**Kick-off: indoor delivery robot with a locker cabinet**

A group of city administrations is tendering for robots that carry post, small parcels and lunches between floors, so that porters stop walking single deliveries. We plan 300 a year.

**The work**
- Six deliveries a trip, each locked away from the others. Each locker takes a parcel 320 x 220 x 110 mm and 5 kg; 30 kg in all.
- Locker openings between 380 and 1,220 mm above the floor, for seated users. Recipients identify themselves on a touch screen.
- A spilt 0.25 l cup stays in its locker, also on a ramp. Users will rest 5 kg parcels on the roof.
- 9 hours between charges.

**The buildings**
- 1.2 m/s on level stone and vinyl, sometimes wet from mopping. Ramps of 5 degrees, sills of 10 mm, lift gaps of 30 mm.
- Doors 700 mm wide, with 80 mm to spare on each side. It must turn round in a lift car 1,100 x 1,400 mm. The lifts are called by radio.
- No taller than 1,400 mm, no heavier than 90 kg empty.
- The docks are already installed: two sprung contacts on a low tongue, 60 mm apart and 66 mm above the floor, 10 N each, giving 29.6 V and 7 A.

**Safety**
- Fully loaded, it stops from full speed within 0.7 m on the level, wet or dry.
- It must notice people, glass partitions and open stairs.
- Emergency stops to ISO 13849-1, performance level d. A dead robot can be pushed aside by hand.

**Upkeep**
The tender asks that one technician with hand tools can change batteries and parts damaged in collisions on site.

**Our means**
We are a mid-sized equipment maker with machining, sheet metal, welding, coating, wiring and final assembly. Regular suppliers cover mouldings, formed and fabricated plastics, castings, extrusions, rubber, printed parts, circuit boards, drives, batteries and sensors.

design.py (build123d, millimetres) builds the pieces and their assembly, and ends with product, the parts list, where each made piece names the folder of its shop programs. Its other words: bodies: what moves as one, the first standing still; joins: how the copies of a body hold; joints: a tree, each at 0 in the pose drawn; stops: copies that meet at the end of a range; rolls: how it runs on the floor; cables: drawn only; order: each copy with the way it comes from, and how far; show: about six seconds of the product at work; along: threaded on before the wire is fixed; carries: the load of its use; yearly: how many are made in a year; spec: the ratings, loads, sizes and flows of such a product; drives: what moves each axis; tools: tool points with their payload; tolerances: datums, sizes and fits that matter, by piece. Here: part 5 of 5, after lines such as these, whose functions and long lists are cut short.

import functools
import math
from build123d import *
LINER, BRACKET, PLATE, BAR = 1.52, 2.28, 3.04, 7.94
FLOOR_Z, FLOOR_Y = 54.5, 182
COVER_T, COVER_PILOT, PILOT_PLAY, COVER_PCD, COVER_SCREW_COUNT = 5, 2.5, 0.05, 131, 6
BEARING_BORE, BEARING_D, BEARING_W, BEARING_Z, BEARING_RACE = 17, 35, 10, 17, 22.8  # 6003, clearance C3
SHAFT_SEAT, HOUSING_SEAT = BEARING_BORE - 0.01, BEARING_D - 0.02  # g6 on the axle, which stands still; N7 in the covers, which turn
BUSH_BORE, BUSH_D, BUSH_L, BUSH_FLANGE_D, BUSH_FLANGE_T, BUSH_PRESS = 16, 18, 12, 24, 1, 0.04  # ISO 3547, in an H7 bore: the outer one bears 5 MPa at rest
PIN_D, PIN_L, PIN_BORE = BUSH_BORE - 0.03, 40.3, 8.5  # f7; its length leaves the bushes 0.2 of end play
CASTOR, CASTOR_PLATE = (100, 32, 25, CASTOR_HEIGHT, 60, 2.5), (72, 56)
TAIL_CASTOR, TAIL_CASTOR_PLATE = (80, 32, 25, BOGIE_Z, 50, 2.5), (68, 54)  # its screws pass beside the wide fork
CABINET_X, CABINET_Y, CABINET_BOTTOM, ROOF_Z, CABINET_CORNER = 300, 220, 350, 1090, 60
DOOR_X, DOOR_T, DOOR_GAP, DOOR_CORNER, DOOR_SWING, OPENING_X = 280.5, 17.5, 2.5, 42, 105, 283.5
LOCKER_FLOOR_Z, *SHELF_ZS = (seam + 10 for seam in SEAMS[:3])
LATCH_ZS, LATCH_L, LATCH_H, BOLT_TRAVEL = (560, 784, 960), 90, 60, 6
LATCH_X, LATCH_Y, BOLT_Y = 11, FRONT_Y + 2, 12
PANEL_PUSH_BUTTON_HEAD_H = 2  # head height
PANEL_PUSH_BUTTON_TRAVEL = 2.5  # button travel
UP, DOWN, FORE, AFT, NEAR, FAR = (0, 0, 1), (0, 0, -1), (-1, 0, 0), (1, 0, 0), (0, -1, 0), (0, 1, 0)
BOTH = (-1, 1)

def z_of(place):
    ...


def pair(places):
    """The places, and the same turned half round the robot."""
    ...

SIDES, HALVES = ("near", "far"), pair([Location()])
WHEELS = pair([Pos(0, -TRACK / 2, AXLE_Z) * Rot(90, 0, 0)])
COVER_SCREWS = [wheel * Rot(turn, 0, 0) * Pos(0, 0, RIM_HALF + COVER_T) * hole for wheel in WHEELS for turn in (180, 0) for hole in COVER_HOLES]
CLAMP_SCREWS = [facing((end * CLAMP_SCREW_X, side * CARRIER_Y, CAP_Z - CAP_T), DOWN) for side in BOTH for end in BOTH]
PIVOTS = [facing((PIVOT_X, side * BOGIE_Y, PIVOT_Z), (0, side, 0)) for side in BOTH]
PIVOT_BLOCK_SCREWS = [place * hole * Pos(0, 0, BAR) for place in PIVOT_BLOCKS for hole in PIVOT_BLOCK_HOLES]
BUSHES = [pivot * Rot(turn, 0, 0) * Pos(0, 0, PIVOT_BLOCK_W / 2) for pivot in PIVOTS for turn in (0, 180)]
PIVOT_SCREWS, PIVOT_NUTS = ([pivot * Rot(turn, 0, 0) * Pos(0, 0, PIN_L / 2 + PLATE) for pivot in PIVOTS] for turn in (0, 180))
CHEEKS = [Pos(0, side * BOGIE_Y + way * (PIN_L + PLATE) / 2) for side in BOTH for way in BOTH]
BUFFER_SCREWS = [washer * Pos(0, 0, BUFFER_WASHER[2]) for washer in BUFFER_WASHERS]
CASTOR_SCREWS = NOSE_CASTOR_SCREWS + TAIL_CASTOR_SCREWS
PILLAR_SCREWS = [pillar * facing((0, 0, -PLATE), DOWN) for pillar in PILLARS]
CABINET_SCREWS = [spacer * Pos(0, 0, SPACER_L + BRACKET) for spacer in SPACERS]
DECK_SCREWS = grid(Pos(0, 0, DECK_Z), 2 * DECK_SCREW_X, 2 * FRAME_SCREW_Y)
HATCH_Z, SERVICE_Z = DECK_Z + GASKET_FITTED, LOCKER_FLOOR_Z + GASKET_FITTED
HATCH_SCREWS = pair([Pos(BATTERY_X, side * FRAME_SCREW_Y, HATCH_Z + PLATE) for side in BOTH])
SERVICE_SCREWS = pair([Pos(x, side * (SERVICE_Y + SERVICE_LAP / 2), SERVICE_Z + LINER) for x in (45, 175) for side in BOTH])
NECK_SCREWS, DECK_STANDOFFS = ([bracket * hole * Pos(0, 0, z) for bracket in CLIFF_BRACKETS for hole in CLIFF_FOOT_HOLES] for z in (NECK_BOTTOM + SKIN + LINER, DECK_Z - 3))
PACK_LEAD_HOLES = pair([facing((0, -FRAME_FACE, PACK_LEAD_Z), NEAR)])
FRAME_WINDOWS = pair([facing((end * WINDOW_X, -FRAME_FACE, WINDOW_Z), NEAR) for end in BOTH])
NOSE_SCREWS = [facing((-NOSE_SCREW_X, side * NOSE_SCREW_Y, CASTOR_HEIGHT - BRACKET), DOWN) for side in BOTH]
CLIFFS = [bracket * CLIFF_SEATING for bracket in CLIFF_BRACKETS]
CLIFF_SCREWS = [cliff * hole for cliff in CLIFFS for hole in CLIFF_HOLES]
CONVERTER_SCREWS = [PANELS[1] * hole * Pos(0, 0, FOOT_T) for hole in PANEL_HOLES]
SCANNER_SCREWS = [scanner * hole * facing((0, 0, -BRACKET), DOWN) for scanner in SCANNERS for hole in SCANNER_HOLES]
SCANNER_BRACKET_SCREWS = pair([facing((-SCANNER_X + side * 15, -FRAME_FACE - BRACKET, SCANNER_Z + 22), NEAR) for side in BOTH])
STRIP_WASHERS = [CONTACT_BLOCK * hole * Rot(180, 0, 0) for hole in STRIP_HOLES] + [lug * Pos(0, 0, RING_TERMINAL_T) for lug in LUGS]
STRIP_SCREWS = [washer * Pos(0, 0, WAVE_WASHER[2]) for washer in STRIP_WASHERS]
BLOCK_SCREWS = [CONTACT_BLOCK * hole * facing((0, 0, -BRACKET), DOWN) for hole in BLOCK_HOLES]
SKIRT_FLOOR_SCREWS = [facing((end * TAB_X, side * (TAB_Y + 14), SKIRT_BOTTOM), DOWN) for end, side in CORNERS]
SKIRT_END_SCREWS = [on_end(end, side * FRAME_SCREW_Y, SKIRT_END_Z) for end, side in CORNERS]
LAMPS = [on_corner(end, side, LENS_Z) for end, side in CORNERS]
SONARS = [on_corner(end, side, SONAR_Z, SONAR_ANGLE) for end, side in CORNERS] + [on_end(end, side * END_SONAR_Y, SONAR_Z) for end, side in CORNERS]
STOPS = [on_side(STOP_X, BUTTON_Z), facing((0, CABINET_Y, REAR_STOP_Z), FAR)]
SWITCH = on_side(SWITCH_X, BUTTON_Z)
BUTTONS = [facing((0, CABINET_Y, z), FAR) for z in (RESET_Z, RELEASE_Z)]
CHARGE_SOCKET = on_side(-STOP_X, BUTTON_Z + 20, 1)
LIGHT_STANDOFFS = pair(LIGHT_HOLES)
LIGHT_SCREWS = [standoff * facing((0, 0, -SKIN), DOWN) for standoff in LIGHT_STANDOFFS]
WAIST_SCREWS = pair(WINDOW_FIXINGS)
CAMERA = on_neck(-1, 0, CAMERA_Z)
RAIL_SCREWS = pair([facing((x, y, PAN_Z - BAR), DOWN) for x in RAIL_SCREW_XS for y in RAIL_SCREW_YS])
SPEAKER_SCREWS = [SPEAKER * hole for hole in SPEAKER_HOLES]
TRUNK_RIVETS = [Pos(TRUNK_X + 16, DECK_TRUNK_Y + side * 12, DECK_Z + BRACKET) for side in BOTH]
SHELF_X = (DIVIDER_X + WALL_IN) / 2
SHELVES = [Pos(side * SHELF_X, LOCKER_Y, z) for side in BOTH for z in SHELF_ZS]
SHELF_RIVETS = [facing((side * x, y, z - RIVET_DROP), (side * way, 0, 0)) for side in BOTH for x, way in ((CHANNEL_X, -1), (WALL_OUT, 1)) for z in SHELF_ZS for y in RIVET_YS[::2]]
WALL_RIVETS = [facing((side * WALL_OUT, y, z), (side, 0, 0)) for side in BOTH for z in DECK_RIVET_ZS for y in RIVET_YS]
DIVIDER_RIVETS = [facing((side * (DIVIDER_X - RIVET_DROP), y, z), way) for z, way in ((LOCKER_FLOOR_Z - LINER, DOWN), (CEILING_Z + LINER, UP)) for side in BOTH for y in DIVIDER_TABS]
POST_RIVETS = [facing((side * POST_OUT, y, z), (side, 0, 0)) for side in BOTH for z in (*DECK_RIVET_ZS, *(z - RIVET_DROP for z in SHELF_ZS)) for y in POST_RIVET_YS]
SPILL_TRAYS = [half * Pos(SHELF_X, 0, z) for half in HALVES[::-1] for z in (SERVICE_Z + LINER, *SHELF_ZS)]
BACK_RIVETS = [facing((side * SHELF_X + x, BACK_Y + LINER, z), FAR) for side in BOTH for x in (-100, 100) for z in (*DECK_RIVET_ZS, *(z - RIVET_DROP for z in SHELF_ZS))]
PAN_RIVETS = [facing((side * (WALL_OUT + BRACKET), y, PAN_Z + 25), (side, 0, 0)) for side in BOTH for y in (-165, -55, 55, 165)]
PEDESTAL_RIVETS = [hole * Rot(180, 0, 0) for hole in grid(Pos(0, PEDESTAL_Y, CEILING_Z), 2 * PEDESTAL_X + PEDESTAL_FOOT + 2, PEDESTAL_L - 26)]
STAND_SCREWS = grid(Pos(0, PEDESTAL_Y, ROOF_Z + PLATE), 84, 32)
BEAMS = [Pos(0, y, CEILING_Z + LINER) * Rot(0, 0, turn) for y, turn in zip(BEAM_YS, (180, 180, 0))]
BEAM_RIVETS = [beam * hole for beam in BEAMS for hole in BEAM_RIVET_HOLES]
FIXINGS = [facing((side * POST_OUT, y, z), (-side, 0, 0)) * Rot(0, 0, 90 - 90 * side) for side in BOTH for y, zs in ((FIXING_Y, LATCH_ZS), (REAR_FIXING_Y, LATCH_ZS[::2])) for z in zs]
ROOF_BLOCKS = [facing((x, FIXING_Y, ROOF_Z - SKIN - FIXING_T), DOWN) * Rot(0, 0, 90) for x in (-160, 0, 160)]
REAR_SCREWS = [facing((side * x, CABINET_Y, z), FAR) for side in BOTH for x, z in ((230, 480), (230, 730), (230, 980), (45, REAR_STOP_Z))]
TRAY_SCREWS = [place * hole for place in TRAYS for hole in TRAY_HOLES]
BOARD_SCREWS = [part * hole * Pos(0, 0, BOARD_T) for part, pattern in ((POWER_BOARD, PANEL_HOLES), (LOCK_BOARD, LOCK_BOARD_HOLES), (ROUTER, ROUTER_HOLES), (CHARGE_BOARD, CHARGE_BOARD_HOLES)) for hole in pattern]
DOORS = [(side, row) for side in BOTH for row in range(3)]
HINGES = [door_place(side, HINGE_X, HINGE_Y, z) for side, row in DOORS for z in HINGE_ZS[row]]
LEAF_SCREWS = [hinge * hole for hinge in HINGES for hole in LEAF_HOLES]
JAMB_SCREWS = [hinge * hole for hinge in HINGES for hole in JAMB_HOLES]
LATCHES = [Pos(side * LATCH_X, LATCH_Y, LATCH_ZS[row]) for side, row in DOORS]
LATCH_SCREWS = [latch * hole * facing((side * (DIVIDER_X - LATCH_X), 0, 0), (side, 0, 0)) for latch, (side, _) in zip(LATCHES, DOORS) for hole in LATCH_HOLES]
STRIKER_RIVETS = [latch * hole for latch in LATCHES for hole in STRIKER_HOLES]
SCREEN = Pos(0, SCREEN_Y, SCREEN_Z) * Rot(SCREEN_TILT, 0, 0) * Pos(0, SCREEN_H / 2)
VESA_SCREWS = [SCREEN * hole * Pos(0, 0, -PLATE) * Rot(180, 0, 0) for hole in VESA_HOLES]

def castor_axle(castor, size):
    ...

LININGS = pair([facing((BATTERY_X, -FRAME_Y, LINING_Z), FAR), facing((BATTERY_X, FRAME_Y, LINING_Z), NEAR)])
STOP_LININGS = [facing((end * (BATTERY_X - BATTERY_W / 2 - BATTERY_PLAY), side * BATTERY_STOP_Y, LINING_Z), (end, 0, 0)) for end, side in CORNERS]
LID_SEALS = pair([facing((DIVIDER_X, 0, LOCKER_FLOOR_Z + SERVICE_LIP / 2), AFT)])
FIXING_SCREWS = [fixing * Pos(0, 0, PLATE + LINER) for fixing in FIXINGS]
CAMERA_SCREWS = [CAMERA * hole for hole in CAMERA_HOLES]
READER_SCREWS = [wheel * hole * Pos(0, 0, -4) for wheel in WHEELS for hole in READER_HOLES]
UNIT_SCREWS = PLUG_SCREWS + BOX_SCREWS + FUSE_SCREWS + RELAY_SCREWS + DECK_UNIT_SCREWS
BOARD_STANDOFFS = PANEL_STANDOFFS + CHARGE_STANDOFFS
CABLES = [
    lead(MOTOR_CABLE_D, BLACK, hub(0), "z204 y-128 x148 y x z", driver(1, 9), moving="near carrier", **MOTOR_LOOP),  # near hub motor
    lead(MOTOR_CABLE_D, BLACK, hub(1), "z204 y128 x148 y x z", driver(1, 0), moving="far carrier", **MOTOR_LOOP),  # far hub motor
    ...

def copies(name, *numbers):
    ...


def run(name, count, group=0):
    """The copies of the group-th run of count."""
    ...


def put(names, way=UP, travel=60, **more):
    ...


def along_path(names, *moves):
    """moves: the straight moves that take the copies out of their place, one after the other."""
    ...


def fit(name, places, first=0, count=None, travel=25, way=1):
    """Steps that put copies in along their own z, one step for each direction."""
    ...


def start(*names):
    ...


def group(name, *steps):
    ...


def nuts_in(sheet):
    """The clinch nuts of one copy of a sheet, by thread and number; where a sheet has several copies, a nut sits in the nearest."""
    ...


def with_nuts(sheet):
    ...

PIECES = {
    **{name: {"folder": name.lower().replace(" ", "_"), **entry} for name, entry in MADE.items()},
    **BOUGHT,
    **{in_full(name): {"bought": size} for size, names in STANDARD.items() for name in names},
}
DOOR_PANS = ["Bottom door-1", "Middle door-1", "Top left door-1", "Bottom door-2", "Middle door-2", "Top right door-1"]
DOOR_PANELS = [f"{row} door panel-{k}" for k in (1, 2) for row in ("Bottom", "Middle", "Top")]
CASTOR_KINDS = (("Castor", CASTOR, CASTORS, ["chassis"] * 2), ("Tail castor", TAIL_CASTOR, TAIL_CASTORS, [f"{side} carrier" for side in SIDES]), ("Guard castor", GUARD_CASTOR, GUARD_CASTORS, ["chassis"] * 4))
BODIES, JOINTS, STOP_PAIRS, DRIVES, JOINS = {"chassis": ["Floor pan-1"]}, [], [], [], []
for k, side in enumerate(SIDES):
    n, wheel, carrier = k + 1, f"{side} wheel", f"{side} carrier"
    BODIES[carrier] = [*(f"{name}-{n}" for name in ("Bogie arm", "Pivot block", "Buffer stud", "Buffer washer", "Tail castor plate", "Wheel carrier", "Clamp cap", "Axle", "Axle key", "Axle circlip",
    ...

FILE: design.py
for kind, size, castors, seats in CASTOR_KINDS:
    for k, (castor, seat) in enumerate(zip(castors, seats), 1):
        swivel, wheel, axle = f"{kind.lower()} {k} swivel", f"{kind.lower()} {k} wheel", castor_axle(castor, size)
        BODIES[swivel], BODIES[wheel] = [f"{kind} fork-{k}"], [f"{kind} wheel-{k}"]
        JOINTS += [{"name": swivel, "type": "hinge", "on": seat, "moves": swivel, "at": list(castor.position), "axis": UP},
                   {"name": wheel, "type": "hinge", "on": swivel, "moves": wheel, "at": list(axle.position), "axis": list(z_of(axle))}]

for k, (side, row) in enumerate(DOORS):
    n, door, latch = k + 1, f"door {k + 1}", f"latch {k + 1}"
    BODIES[door] = [DOOR_PANS[k], DOOR_PANELS[k], f"Striker-{n}", *run("Hinge leaf", 2, k), *run("Leaf screw", 4, k), *run("Striker rivet", 2, k), *run("Door seal", 2, k)]
    BODIES[latch] = [f"Latch bolt-{n}"]
    JOINTS += [{"name": latch, "type": "slide", "on": "chassis", "moves": latch, "at": list((LATCHES[k] * Pos(0, BOLT_Y + 3)).position), "axis": UP, "range": [0, BOLT_TRAVEL]},
               {"name": door, "type": "hinge", "on": "chassis", "moves": door, "at": list(HINGES[2 * k].position), "axis": [0, 0, side], "range": [0, DOOR_SWING],
                "after": {latch: BOLT_TRAVEL}, "holds_by": [f"Latch bolt-{n}", f"Striker-{n}"]}]
    STOP_PAIRS.append({"joint": door, "at": DOOR_SWING, "between": [f"Hinge leaf-{2 * k + 1}", f"Hinge jamb-{2 * k + 1}"]})
    DRIVES.append({"joint": latch, "by": [f"Latch body-{n}", f"Latch bolt-{n}"], "rated": 20, "peak": 30, "speed": 120})
    JOINS += [[DOOR_PANELS[k], DOOR_PANS[k], "weld"], *([seal, DOOR_PANELS[k], "glue"] for seal in run("Door seal", 2, k))]  # TIG stitches

for k, (name, place) in enumerate(zip(("reset button", "brake release button"), BUTTONS)):
    BODIES[name] = [f"Push button cap-{k + 1}"]
    JOINTS.append({"name": name, "type": "slide", "on": "chassis", "moves": name, "at": list((place * Pos(0, 0, PANEL_PUSH_BUTTON_HEAD_H)).position), "axis": NEAR, "range": [0, PANEL_PUSH_BUTTON_TRAVEL]})

LOCKER_FLOORS = ["Service lid-2", "Shelf-1", "Shelf-2", "Service lid-1", "Shelf-3", "Shelf-4"]
BLOCKS = run("Fixing block", len(FIXINGS + ROOF_BLOCKS))
JOINS += [
    *([part, "Hood-1", "glue"] for part in [*BLOCKS, *run("Antenna", 4), "Bezel-1"]), ["Slotted band-1", "Bezel-1", "glue"],  # methacrylate adhesive; the antennas are self-adhesive
    *([part, "Bezel-1", "glue"] for part, place in zip(BLOCKS, FIXINGS + ROOF_BLOCKS) if place.position.Y < 0),
    *([insert, part, "press"] for insert, part in zip(run("Insert", len(FIXINGS)), BLOCKS)),  # knurled, and pressed in hot
    *([part, sheet, "press"] for name, count, sheet in (("Deck standoff", len(DECK_STANDOFFS), "Deck-1"), ("Rear standoff", len(REAR_SCREWS), "Back wall-1")) for part in run(name, count)),
    *([part, f"Board tray-{k + 1}", "press"] for k in (0, 1) for part in run("Tray standoff", 4, k)),
    *([f"Clinch nut M{d}-{k + 1}", sheet, "press"] for sheet in ("Floor pan-1", *run("Side frame", 2), "Deck-1", *run("Cliff bracket", 4), "Cabinet pan-1", "Locker floor-1", "Ceiling-1", "Pedestal-1") for d, k in nuts_in(sheet)),
    *([pad, f"Battery hatch-{k + 1}", "glue"] for k in (0, 1) for pad in run("Battery pad", 2, k)),
    *([strip, sheet, "glue"] for strip, sheet in zip(run("Well lining", 4) + run("Stop lining", 4), copies("Side frame", 1, 2, 2, 1) + copies("Battery stop", 1, 1, 2, 2))),
    ["Lid seal-1", "Right divider-1", "glue"], ["Lid seal-2", "Left divider-1", "glue"],
    *([part, floor, "rests"] for part, floor in zip(run("Spill tray", len(SPILL_TRAYS)), LOCKER_FLOORS)), *([part, "Locker floor-1", "rests"] for part in copies("Spill tray", 1, 4)),
    *([stop, "Floor pan-1", "weld"] for stop in run("Battery stop", 2)), ["Thermal pad-1", "Deck-1", "glue"], ["Power switch body-1", "Near skirt-1", "snap"],
]


def bogie_unit(k):
    """The pivot block drops between the cheeks, the arm comes through the bulkhead from the tail, and its buffers go on each side of the ledge."""
    n, out = k + 1, z_of(PIVOTS[k])
    lower, upper = run("Bogie buffer", 2, k)
    return sum([
        group(f"pivot {n}", start(f"Pivot block-{n}"), fit("Pivot bush", BUSHES, 2 * k, 2), put(f"Pivot pin-{n}", out)), put(f"@pivot {n}"),
        put(f"Pivot nut-{n}", UP, 40), fit("Pivot screw", PIVOT_SCREWS, k, 1, 70), put(f"Bogie arm-{n}", AFT, 330), fit("Bogie screw", PIVOT_BLOCK_SCREWS, 4 * k, 4),
        put(lower, out), put(f"Buffer stud-{n}"), put(upper), put(f"Buffer washer-{n}"), fit("Buffer screw", BUFFER_SCREWS, k, 1, 60)], [])


def drive_unit(k):
    """A hub wheel on its axle, which comes in from the side and is clamped under its bogie.
    The bearings are pressed into the covers by their outer rings, and slide on to the axle; the inner one is on the stub before the magnets reach the stator."""
    n, out, inward = k + 1, z_of(WHEELS[k]), -z_of(WHEELS[k])
    inner, outer = (copies("Bearing inner ring", j) + copies("Bearing outer ring", j) for j in (2 * k + 1, 2 * k + 2))
    screws = 2 * COVER_SCREW_COUNT * k
    return group(
        f"drive unit {n}",
        start(f"Axle-{n}"), put([f"Axle key-{n}", f"Lead sleeve-{n}"]), put(f"Cable bush-{n}", inward), put(f"Motor stator-{n}", out), put(f"Encoder reader-{n}", inward), fit("Reader screw", READER_SCREWS, 2 * k, 2),
        put([f"Brake body-{n}", f"Brake disc-{n}"], out), put(f"Axle circlip-{n}", out), put(f"Bearing wave washer-{n}", inward),
        group(f"rim {n}", start(f"Rim-{n}"), put(f"Motor rotor-{n}", out), put(f"Tyre-{n}", out),
              group(f"inner cover {n}", start(f"Inner wheel cover-{n}"), put(inner, out), put(f"Encoder ring-{n}", out), put(f"Shaft seal-{n}", inward)), put(f"@inner cover {n}", inward),
              fit("Wheel cover screw", COVER_SCREWS, screws, COVER_SCREW_COUNT)), put(f"@rim {n}", inward, 100),
        group(f"outer cover {n}", start(f"Outer wheel cover-{n}"), put(outer, inward)), put(f"@outer cover {n}", out), fit("Wheel cover screw", COVER_SCREWS, screws + COVER_SCREW_COUNT, COVER_SCREW_COUNT),
        put(f"Wheel carrier-{n}"), put(f"Clamp cap-{n}", DOWN),
    ) + put(f"@drive unit {n}", out, 120) + fit("Clamp screw", CLAMP_SCREWS, 2 * k, 2, 55)


def skirt_unit(k):
    n, out, name = k + 1, (NEAR, FAR)[k], SIDES[k]
    fittings = [
        put(["Stop button body-1", "Stop button head-1"], z_of(STOPS[0])) + put("Stop button nut-1", -z_of(STOPS[0])) + put(["Power switch body-1", "Power switch rocker-1"], z_of(SWITCH)),
        put("Charging socket-1", z_of(CHARGE_SOCKET)) + put("Charging socket nut-1", -z_of(CHARGE_SOCKET))][k]
    return group(
        f"{name} skirt", start(f"{name.capitalize()} skirt-1"), put(f"Base band-{n}", out, 100), put(f"Head lamp lens-{n}", z_of(LAMPS[3 * k])), put(f"Tail lamp lens-{n}", z_of(LAMPS[1 + k])),
        fit("Corner lamp", LAMPS, 2 * k, 2, way=-1), fit("Sonar", SONARS, 2 * k, 2), fit("Sonar", SONARS, 2 * k + 4, 2), fittings,
    ) + put(f"@{name} skirt", out, 250)


def guard_unit(k):
    n, out, along = k + 1, (AFT, FORE)[k], (FAR, NEAR)[k]
    return group(
        f"guard {n}", start(f"Guard loop-{n}"), put(run("Castor boss", 2, k), DOWN), put(f"Guard stub-{n}", UP, 40), put(f"Guard rung-{n}", along), put(f"Guard upright-{n}", along), put(f"Guard rail-{n}"),
        *(put([f"Guard castor {part}-{j}" for part in ("stem", "fork", "wheel")], DOWN) for j in (2 * k + 1, 2 * k + 2)),
        put(f"Tube end bush-{n}", -Vector(out), 20), put(f"Edge lead sleeve-{n}", out), put(f"Contact edge-{n}", out),
    ) + put(f"@guard {n}", DOWN)


def column_unit(k):
    """One column of lockers: the divider with its latches, two shelves and the side wall."""
    out = (FORE, AFT)[k]
    return group(
        f"column {k + 1}", start(f"{('Left', 'Right')[k]} divider-1"),
        *(put([f"Latch body-{j}", f"Latch bolt-{j}"], -Vector(out)) for j in range(3 * k + 1, 3 * k + 4)), fit("Latch screw", LATCH_SCREWS, 6 * k, 6),
        put(run("Shelf", 2, k), out), put(f"Side wall-{k + 1}", out), fit("Shelf rivet", SHELF_RIVETS, 8 * k, 8),
    ) + put(f"@column {k + 1}", UP, 100)


def battery_unit(k):
    """Through a bottom locker: a pack, which goes down on to its plug, its hatch, and the lid over them."""
    n, out, front = k + 1, (1, -1)[k], (0, -2 * CABINET_Y, 0)
    return sum([
        along_path([f"Battery-{n}"], (0, 0, LOCKER_FLOOR_Z - FLOOR_Z + 3), front),
        group(f"hatch {n}", start(f"Battery hatch-{n}"), put([f"Hatch gasket-{n}", *run("Battery pad", 2, k)], DOWN)),
        along_path([f"@hatch {n}"], (0, 0, 110), (10 * out, 0, 0), (0, 0, 120), front), fit("Hatch screw", HATCH_SCREWS, 2 * k, 2, 190),
        group(f"lid {n}", start(f"Service lid-{n}"), put(f"Lid gasket-{n}", DOWN)), along_path([f"@lid {n}"], (0, 0, 20), front), fit("Lid screw", SERVICE_SCREWS, 4 * k, 4)], [])


def door_unit(k):
    n = k + 1
    return group(
        f"door {n}", start(DOOR_PANS[k]), put(DOOR_PANELS[k], FAR),
        *(put([f"Hinge leaf-{j}", f"Hinge jamb-{j}"], (DOORS[k][0], 0, 0)) for j in (2 * k + 1, 2 * k + 2)), fit("Leaf screw", LEAF_SCREWS, 4 * k, 4),
        put(f"Striker-{n}", FAR), fit("Striker rivet", STRIKER_RIVETS, 2 * k, 2), put(run("Door seal", 2, k), FAR),
    ) + put(f"@door {n}", NEAR, aside={f"Latch bolt-{n}": [0, 0, BOLT_TRAVEL]}) + fit("Jamb screw", JAMB_SCREWS, 4 * k, 4)


SENSOR_SCREWS = CLIFF_SCREWS + SCANNER_SCREWS + SPEAKER_SCREWS
ORDER = sum([
    with_nuts("Floor pan-1"), put(run("Battery stop", 2)), put(run("Bogie cheek", len(CHEEKS)), UP, 100), *(group(f"frame {n}", with_nuts(f"Side frame-{n}")) + put(f"@frame {n}", UP, 100) for n in (1, 2)),
    fit("Well lining", LININGS), fit("Stop lining", STOP_LININGS), fit("Frame grommet", FRAME_WINDOWS), fit("Pack lead grommet", PACK_LEAD_HOLES), put("Ledge grommet-1"), put(run("Pillar", 4)), fit("Pillar screw", PILLAR_SCREWS),
    group("nose", start("Contact block-1"), put(run("Charging strip", 2), FORE), put(run("Terminal sleeve", 2), AFT), *(put([f"Terminal lug-{n}", f"Lug sleeve-{n}"], AFT) for n in (1, 2)),
          fit("Terminal washer", STRIP_WASHERS), fit("Terminal screw", STRIP_SCREWS),
          put("Nose bracket-1", AFT), fit("Block screw", BLOCK_SCREWS)),
    put("@nose", DOWN), fit("Nose screw", NOSE_SCREWS),
    put([*run("Battery plug", 2), "Computer-1", "Motor driver-1", "Fuse block-1"], UP, 230), put(["Inertial unit-1", "Regulator-1"], NEAR, 120), put("Contactor-1", FAR, 120), fit("Unit screw", UNIT_SCREWS, 0, len(UNIT_SCREWS) - 4),
    put("Converter-1", FAR, 120), fit("Converter screw", CONVERTER_SCREWS), fit("Board standoff", BOARD_STANDOFFS, 0, 4), put("Power board-1", NEAR, 120), fit("Board screw", BOARD_SCREWS, 0, 4),
    bogie_unit(0), bogie_unit(1), drive_unit(0), drive_unit(1),
    *(put([f"{kind} {part}-{k}" for part in ("plate", "fork", "wheel")], DOWN) for kind in ("Castor", "Tail castor") for k in (1, 2)), fit("Castor screw", CASTOR_SCREWS),
    *(group(f"scanner {k + 1}", start(f"Scanner bracket-{k + 1}"), put(f"Laser scanner-{k + 1}"), fit("Sensor screw", SENSOR_SCREWS, 8 + 2 * k, 2)) + put(f"@scanner {k + 1}", (NEAR, FAR)[k], 120) for k in (0, 1)),
    fit("Bracket screw", SCANNER_BRACKET_SCREWS),
    group(
        "deck", with_nuts("Deck-1"), put(run("Deck standoff", len(DECK_STANDOFFS)), DOWN), put(["Deck grommet-1", *run("Deck lead grommet", 2)]),
        put("Trunk bracket-1"), fit("Bracket rivet", TRUNK_RIVETS), put("Trunk socket-1", AFT), put("Trunk socket nut-1", FORE),
        put(["Safety relay-1", "Standby pack-1"]), fit("Unit screw", UNIT_SCREWS, len(UNIT_SCREWS) - 4), fit("Board standoff", BOARD_STANDOFFS, 4),
        put(run("Shelf standoff", len(LIGHT_STANDOFFS)), DOWN),
        *(group(f"light {n}", start(f"Light shelf-{n}"), put(f"Light strip-{n}", DOWN), put(f"LED tape-{n}", DOWN)) + put(f"@light {n}", DOWN) for n in (1, 2)), fit("Shelf screw", LIGHT_SCREWS)),
    put("@deck", UP, 100), fit("Deck screw", DECK_SCREWS), put(run("Cabinet spacer", 4)),
    *(put(f"Scanner window-{n}", (way, way, 0), 40) for n, way in ((1, -1), (2, 1))),
    fit("Strip screw", WAIST_SCREWS), skirt_unit(0), skirt_unit(1), fit("Skirt screw", SKIRT_FLOOR_SCREWS + SKIRT_END_SCREWS),
    put("Top cover-1", UP, 130), group("neck", start("Neck-1"), put("Depth camera-1", -z_of(CAMERA)), fit("Camera screw", CAMERA_SCREWS)), put("@neck", UP, 100),
    *(group(f"cliff {k + 1}", with_nuts(f"Cliff bracket-{k + 1}"), fit("Cliff sensor", CLIFFS, k, 1), fit("Sensor screw", SENSOR_SCREWS, 2 * k, 2)) + put(f"@cliff {k + 1}", UP, 100) for k in range(len(CLIFFS))),
    fit("Neck screw", NECK_SCREWS),
    put("Thermal pad-1", UP, 100), put("Charge board-1", UP, 100), fit("Board screw", BOARD_SCREWS, 12),
    group(
        "cabinet", with_nuts("Cabinet pan-1"), guard_unit(0), guard_unit(1), fit("Guard screw", RAIL_SCREWS), put(["Pan grommet-1", *run("Edge lead grommet", 2)]),
        put("Speaker-1", FAR), fit("Sensor screw", SENSOR_SCREWS, 12, 4),
        group(
            "carcass", with_nuts("Locker floor-1"), put("Riser grommet-1"), column_unit(0), column_unit(1),
            group("ceiling", with_nuts("Ceiling-1"), put(copies("Riser grommet", 2, 3)), group("pedestal", with_nuts("Pedestal-1")), put("@pedestal"), fit("Pedestal rivet", PEDESTAL_RIVETS),
                  put(run("Roof beam", len(BEAMS))), fit("Beam rivet", BEAM_RIVETS), put(run("Beam grommet", 2), FAR, 20)), put("@ceiling"),
            fit("Carcass rivet", WALL_RIVETS + DIVIDER_RIVETS),
            *(put([f"Hinge post-{k + 1}", *run("Wall spacer", 2, k)], out) for k, out in enumerate((FORE, AFT))), fit("Post rivet", POST_RIVETS), fit("Lid seal", LID_SEALS)),
        put("@carcass"), fit("Pan rivet", PAN_RIVETS)),
    put("@cabinet", UP, 380), put(run("Cabinet washer", 4), UP, 90), fit("Cabinet screw", CABINET_SCREWS, travel=90),
    along_path(["Trunk plug-1"], (30, 0, 0), (0, -70, 0), (0, 0, 170)),  # it hangs from the pan on its cables, and the hand comes this way
    battery_unit(0), battery_unit(1),
    *(group(f"tray {k + 1}", start(f"Board tray-{k + 1}"), put(run("Tray standoff", 4, k), DOWN), put(unit), fit("Board screw", BOARD_SCREWS, 4 + 4 * k, 4)) + put(f"@tray {k + 1}", DOWN, 45)
      for k, unit in enumerate(("Lock board-1", "Router-1"))), fit("Tray screw", TRAY_SCREWS),
    *(door_unit(k) for k in range(len(DOORS))),
    group(
        "shell", start("Hood-1"), put("Bezel-1", NEAR), put("Slotted band-1", FAR),
        *(group(f"fixing {k + 1}", start(BLOCKS[k]), fit("Insert", FIXINGS, k, 1)) + put(f"@fixing {k + 1}", z_of(fixing)) for k, fixing in enumerate(FIXINGS)),
        put(BLOCKS[len(FIXINGS):] + run("Antenna", 4), DOWN)),
    put("@shell", NEAR, 460), fit("Hood screw", FIXING_SCREWS), put("Roof grommet-1"), along_path(run("Spill tray", len(SPILL_TRAYS)), (0, 0, 20), (0, 2 * CABINET_Y, 0)),
    group("back", start("Back wall-1"), put(run("Rear standoff", len(REAR_SCREWS)), NEAR)), put("@back", FAR), fit("Back rivet", BACK_RIVETS),
    group("rear", start("Rear cover-1"), put(["Stop button body-2", "Stop button head-2"], FAR), *(put([f"Push button body-{n}", f"Push button cap-{n}"], FAR) for n in (1, 2)),
          put(["Stop button nut-2", *run("Push button nut", 2)], NEAR)), put("@rear", FAR), fit("Rear screw", REAR_SCREWS),
    group("screen", start("Screen housing-1"), put("Display-1", z_of(SCREEN)), put("Screen stand-1", -z_of(SCREEN)), fit("Screen screw", VESA_SCREWS, travel=10)),
    put(run("Stand spacer", 4)), put("@screen"), fit("Stand screw", STAND_SCREWS),
], [])

LOCKERS = [*zip(run("Shelf", 4), SHELVES), *zip(run("Service lid", 2), pair([Pos(SHELF_X, 0, SERVICE_Z + LINER)]))]
TRAIL_IN, DRIVE = 80, 700

product = {
    "name": "Indoor delivery robot with locker cabinet",
    "yearly": 300,
    "pieces": PIECES,
    "bodies": BODIES,
    "joins": JOINS,
    "joints": JOINTS,
    "stops": STOP_PAIRS,
    "drives": DRIVES,
    "rolls": {"along": AFT, "wheels": [["near wheel", "Tyre-1"], ["far wheel", "Tyre-2"]]},
    "tools": [{"on": board, "at": list(place.position), "payload_kg": 5} for board, place in LOCKERS],
    "carries": [{"on": [board], "newtons": 50} for board, _ in LOCKERS],
    "tolerances": {  # the bearing seats: g6 on the axle, N7 in the covers; the bogie's pivot: f7 on the pin, H7 in the block
        "Pivot pin": {"features": [{"at": [PIN_D / 2, 0, 0], "size": [-0.004, 0.014]}]},
        "Pivot block": {"features": [{"at": [BUSH_D / 2, 0, 0], "size": [0, 0.018]}]},
        "Axle": {"features": [{"at": [SHAFT_SEAT / 2, 0, side * (BEARING_Z + BEARING_W / 2)], "size": [-0.007, 0.004]} for side in BOTH]},
        **dict.fromkeys(["Inner wheel cover", "Outer wheel cover"], {"features": [{"at": [HOUSING_SEAT / 2, 0, BEARING_Z + BEARING_W / 2], "size": [-0.013, 0.012]}]}),
    },
    "cables": CABLES,
    "order": ORDER,
    "show": [
        {"move": {"roll": -TRAIL_IN, **{f"{kind} {k + 1} swivel": -90 * side for kind in ("castor", "tail castor") for k, side in enumerate(BOTH)}}, "seconds": 0.6},
        {"move": {"roll": -TRAIL_IN - DRIVE, **{f"{kind} {k} wheel": -round(math.degrees(2 * DRIVE / size[0])) for kind, size in (("castor", CASTOR), ("tail castor", TAIL_CASTOR)) for k in (1, 2)}}, "seconds": 1.8},
        {"move": {"latch 2": BOLT_TRAVEL, "latch 6": BOLT_TRAVEL}, "seconds": 0.3},
        {"move": {"door 2": DOOR_SWING, "door 6": DOOR_SWING}, "seconds": 1.2},
        {"move": {"door 2": 0, "door 6": 0}, "seconds": 1.2},
        {"move": {"latch 2": 0, "latch 6": 0}, "seconds": 0.3},
    ],
    "spec": {"grams": 70000, "volts": 25.6, "watts": 85, "run_hours": 9},
}
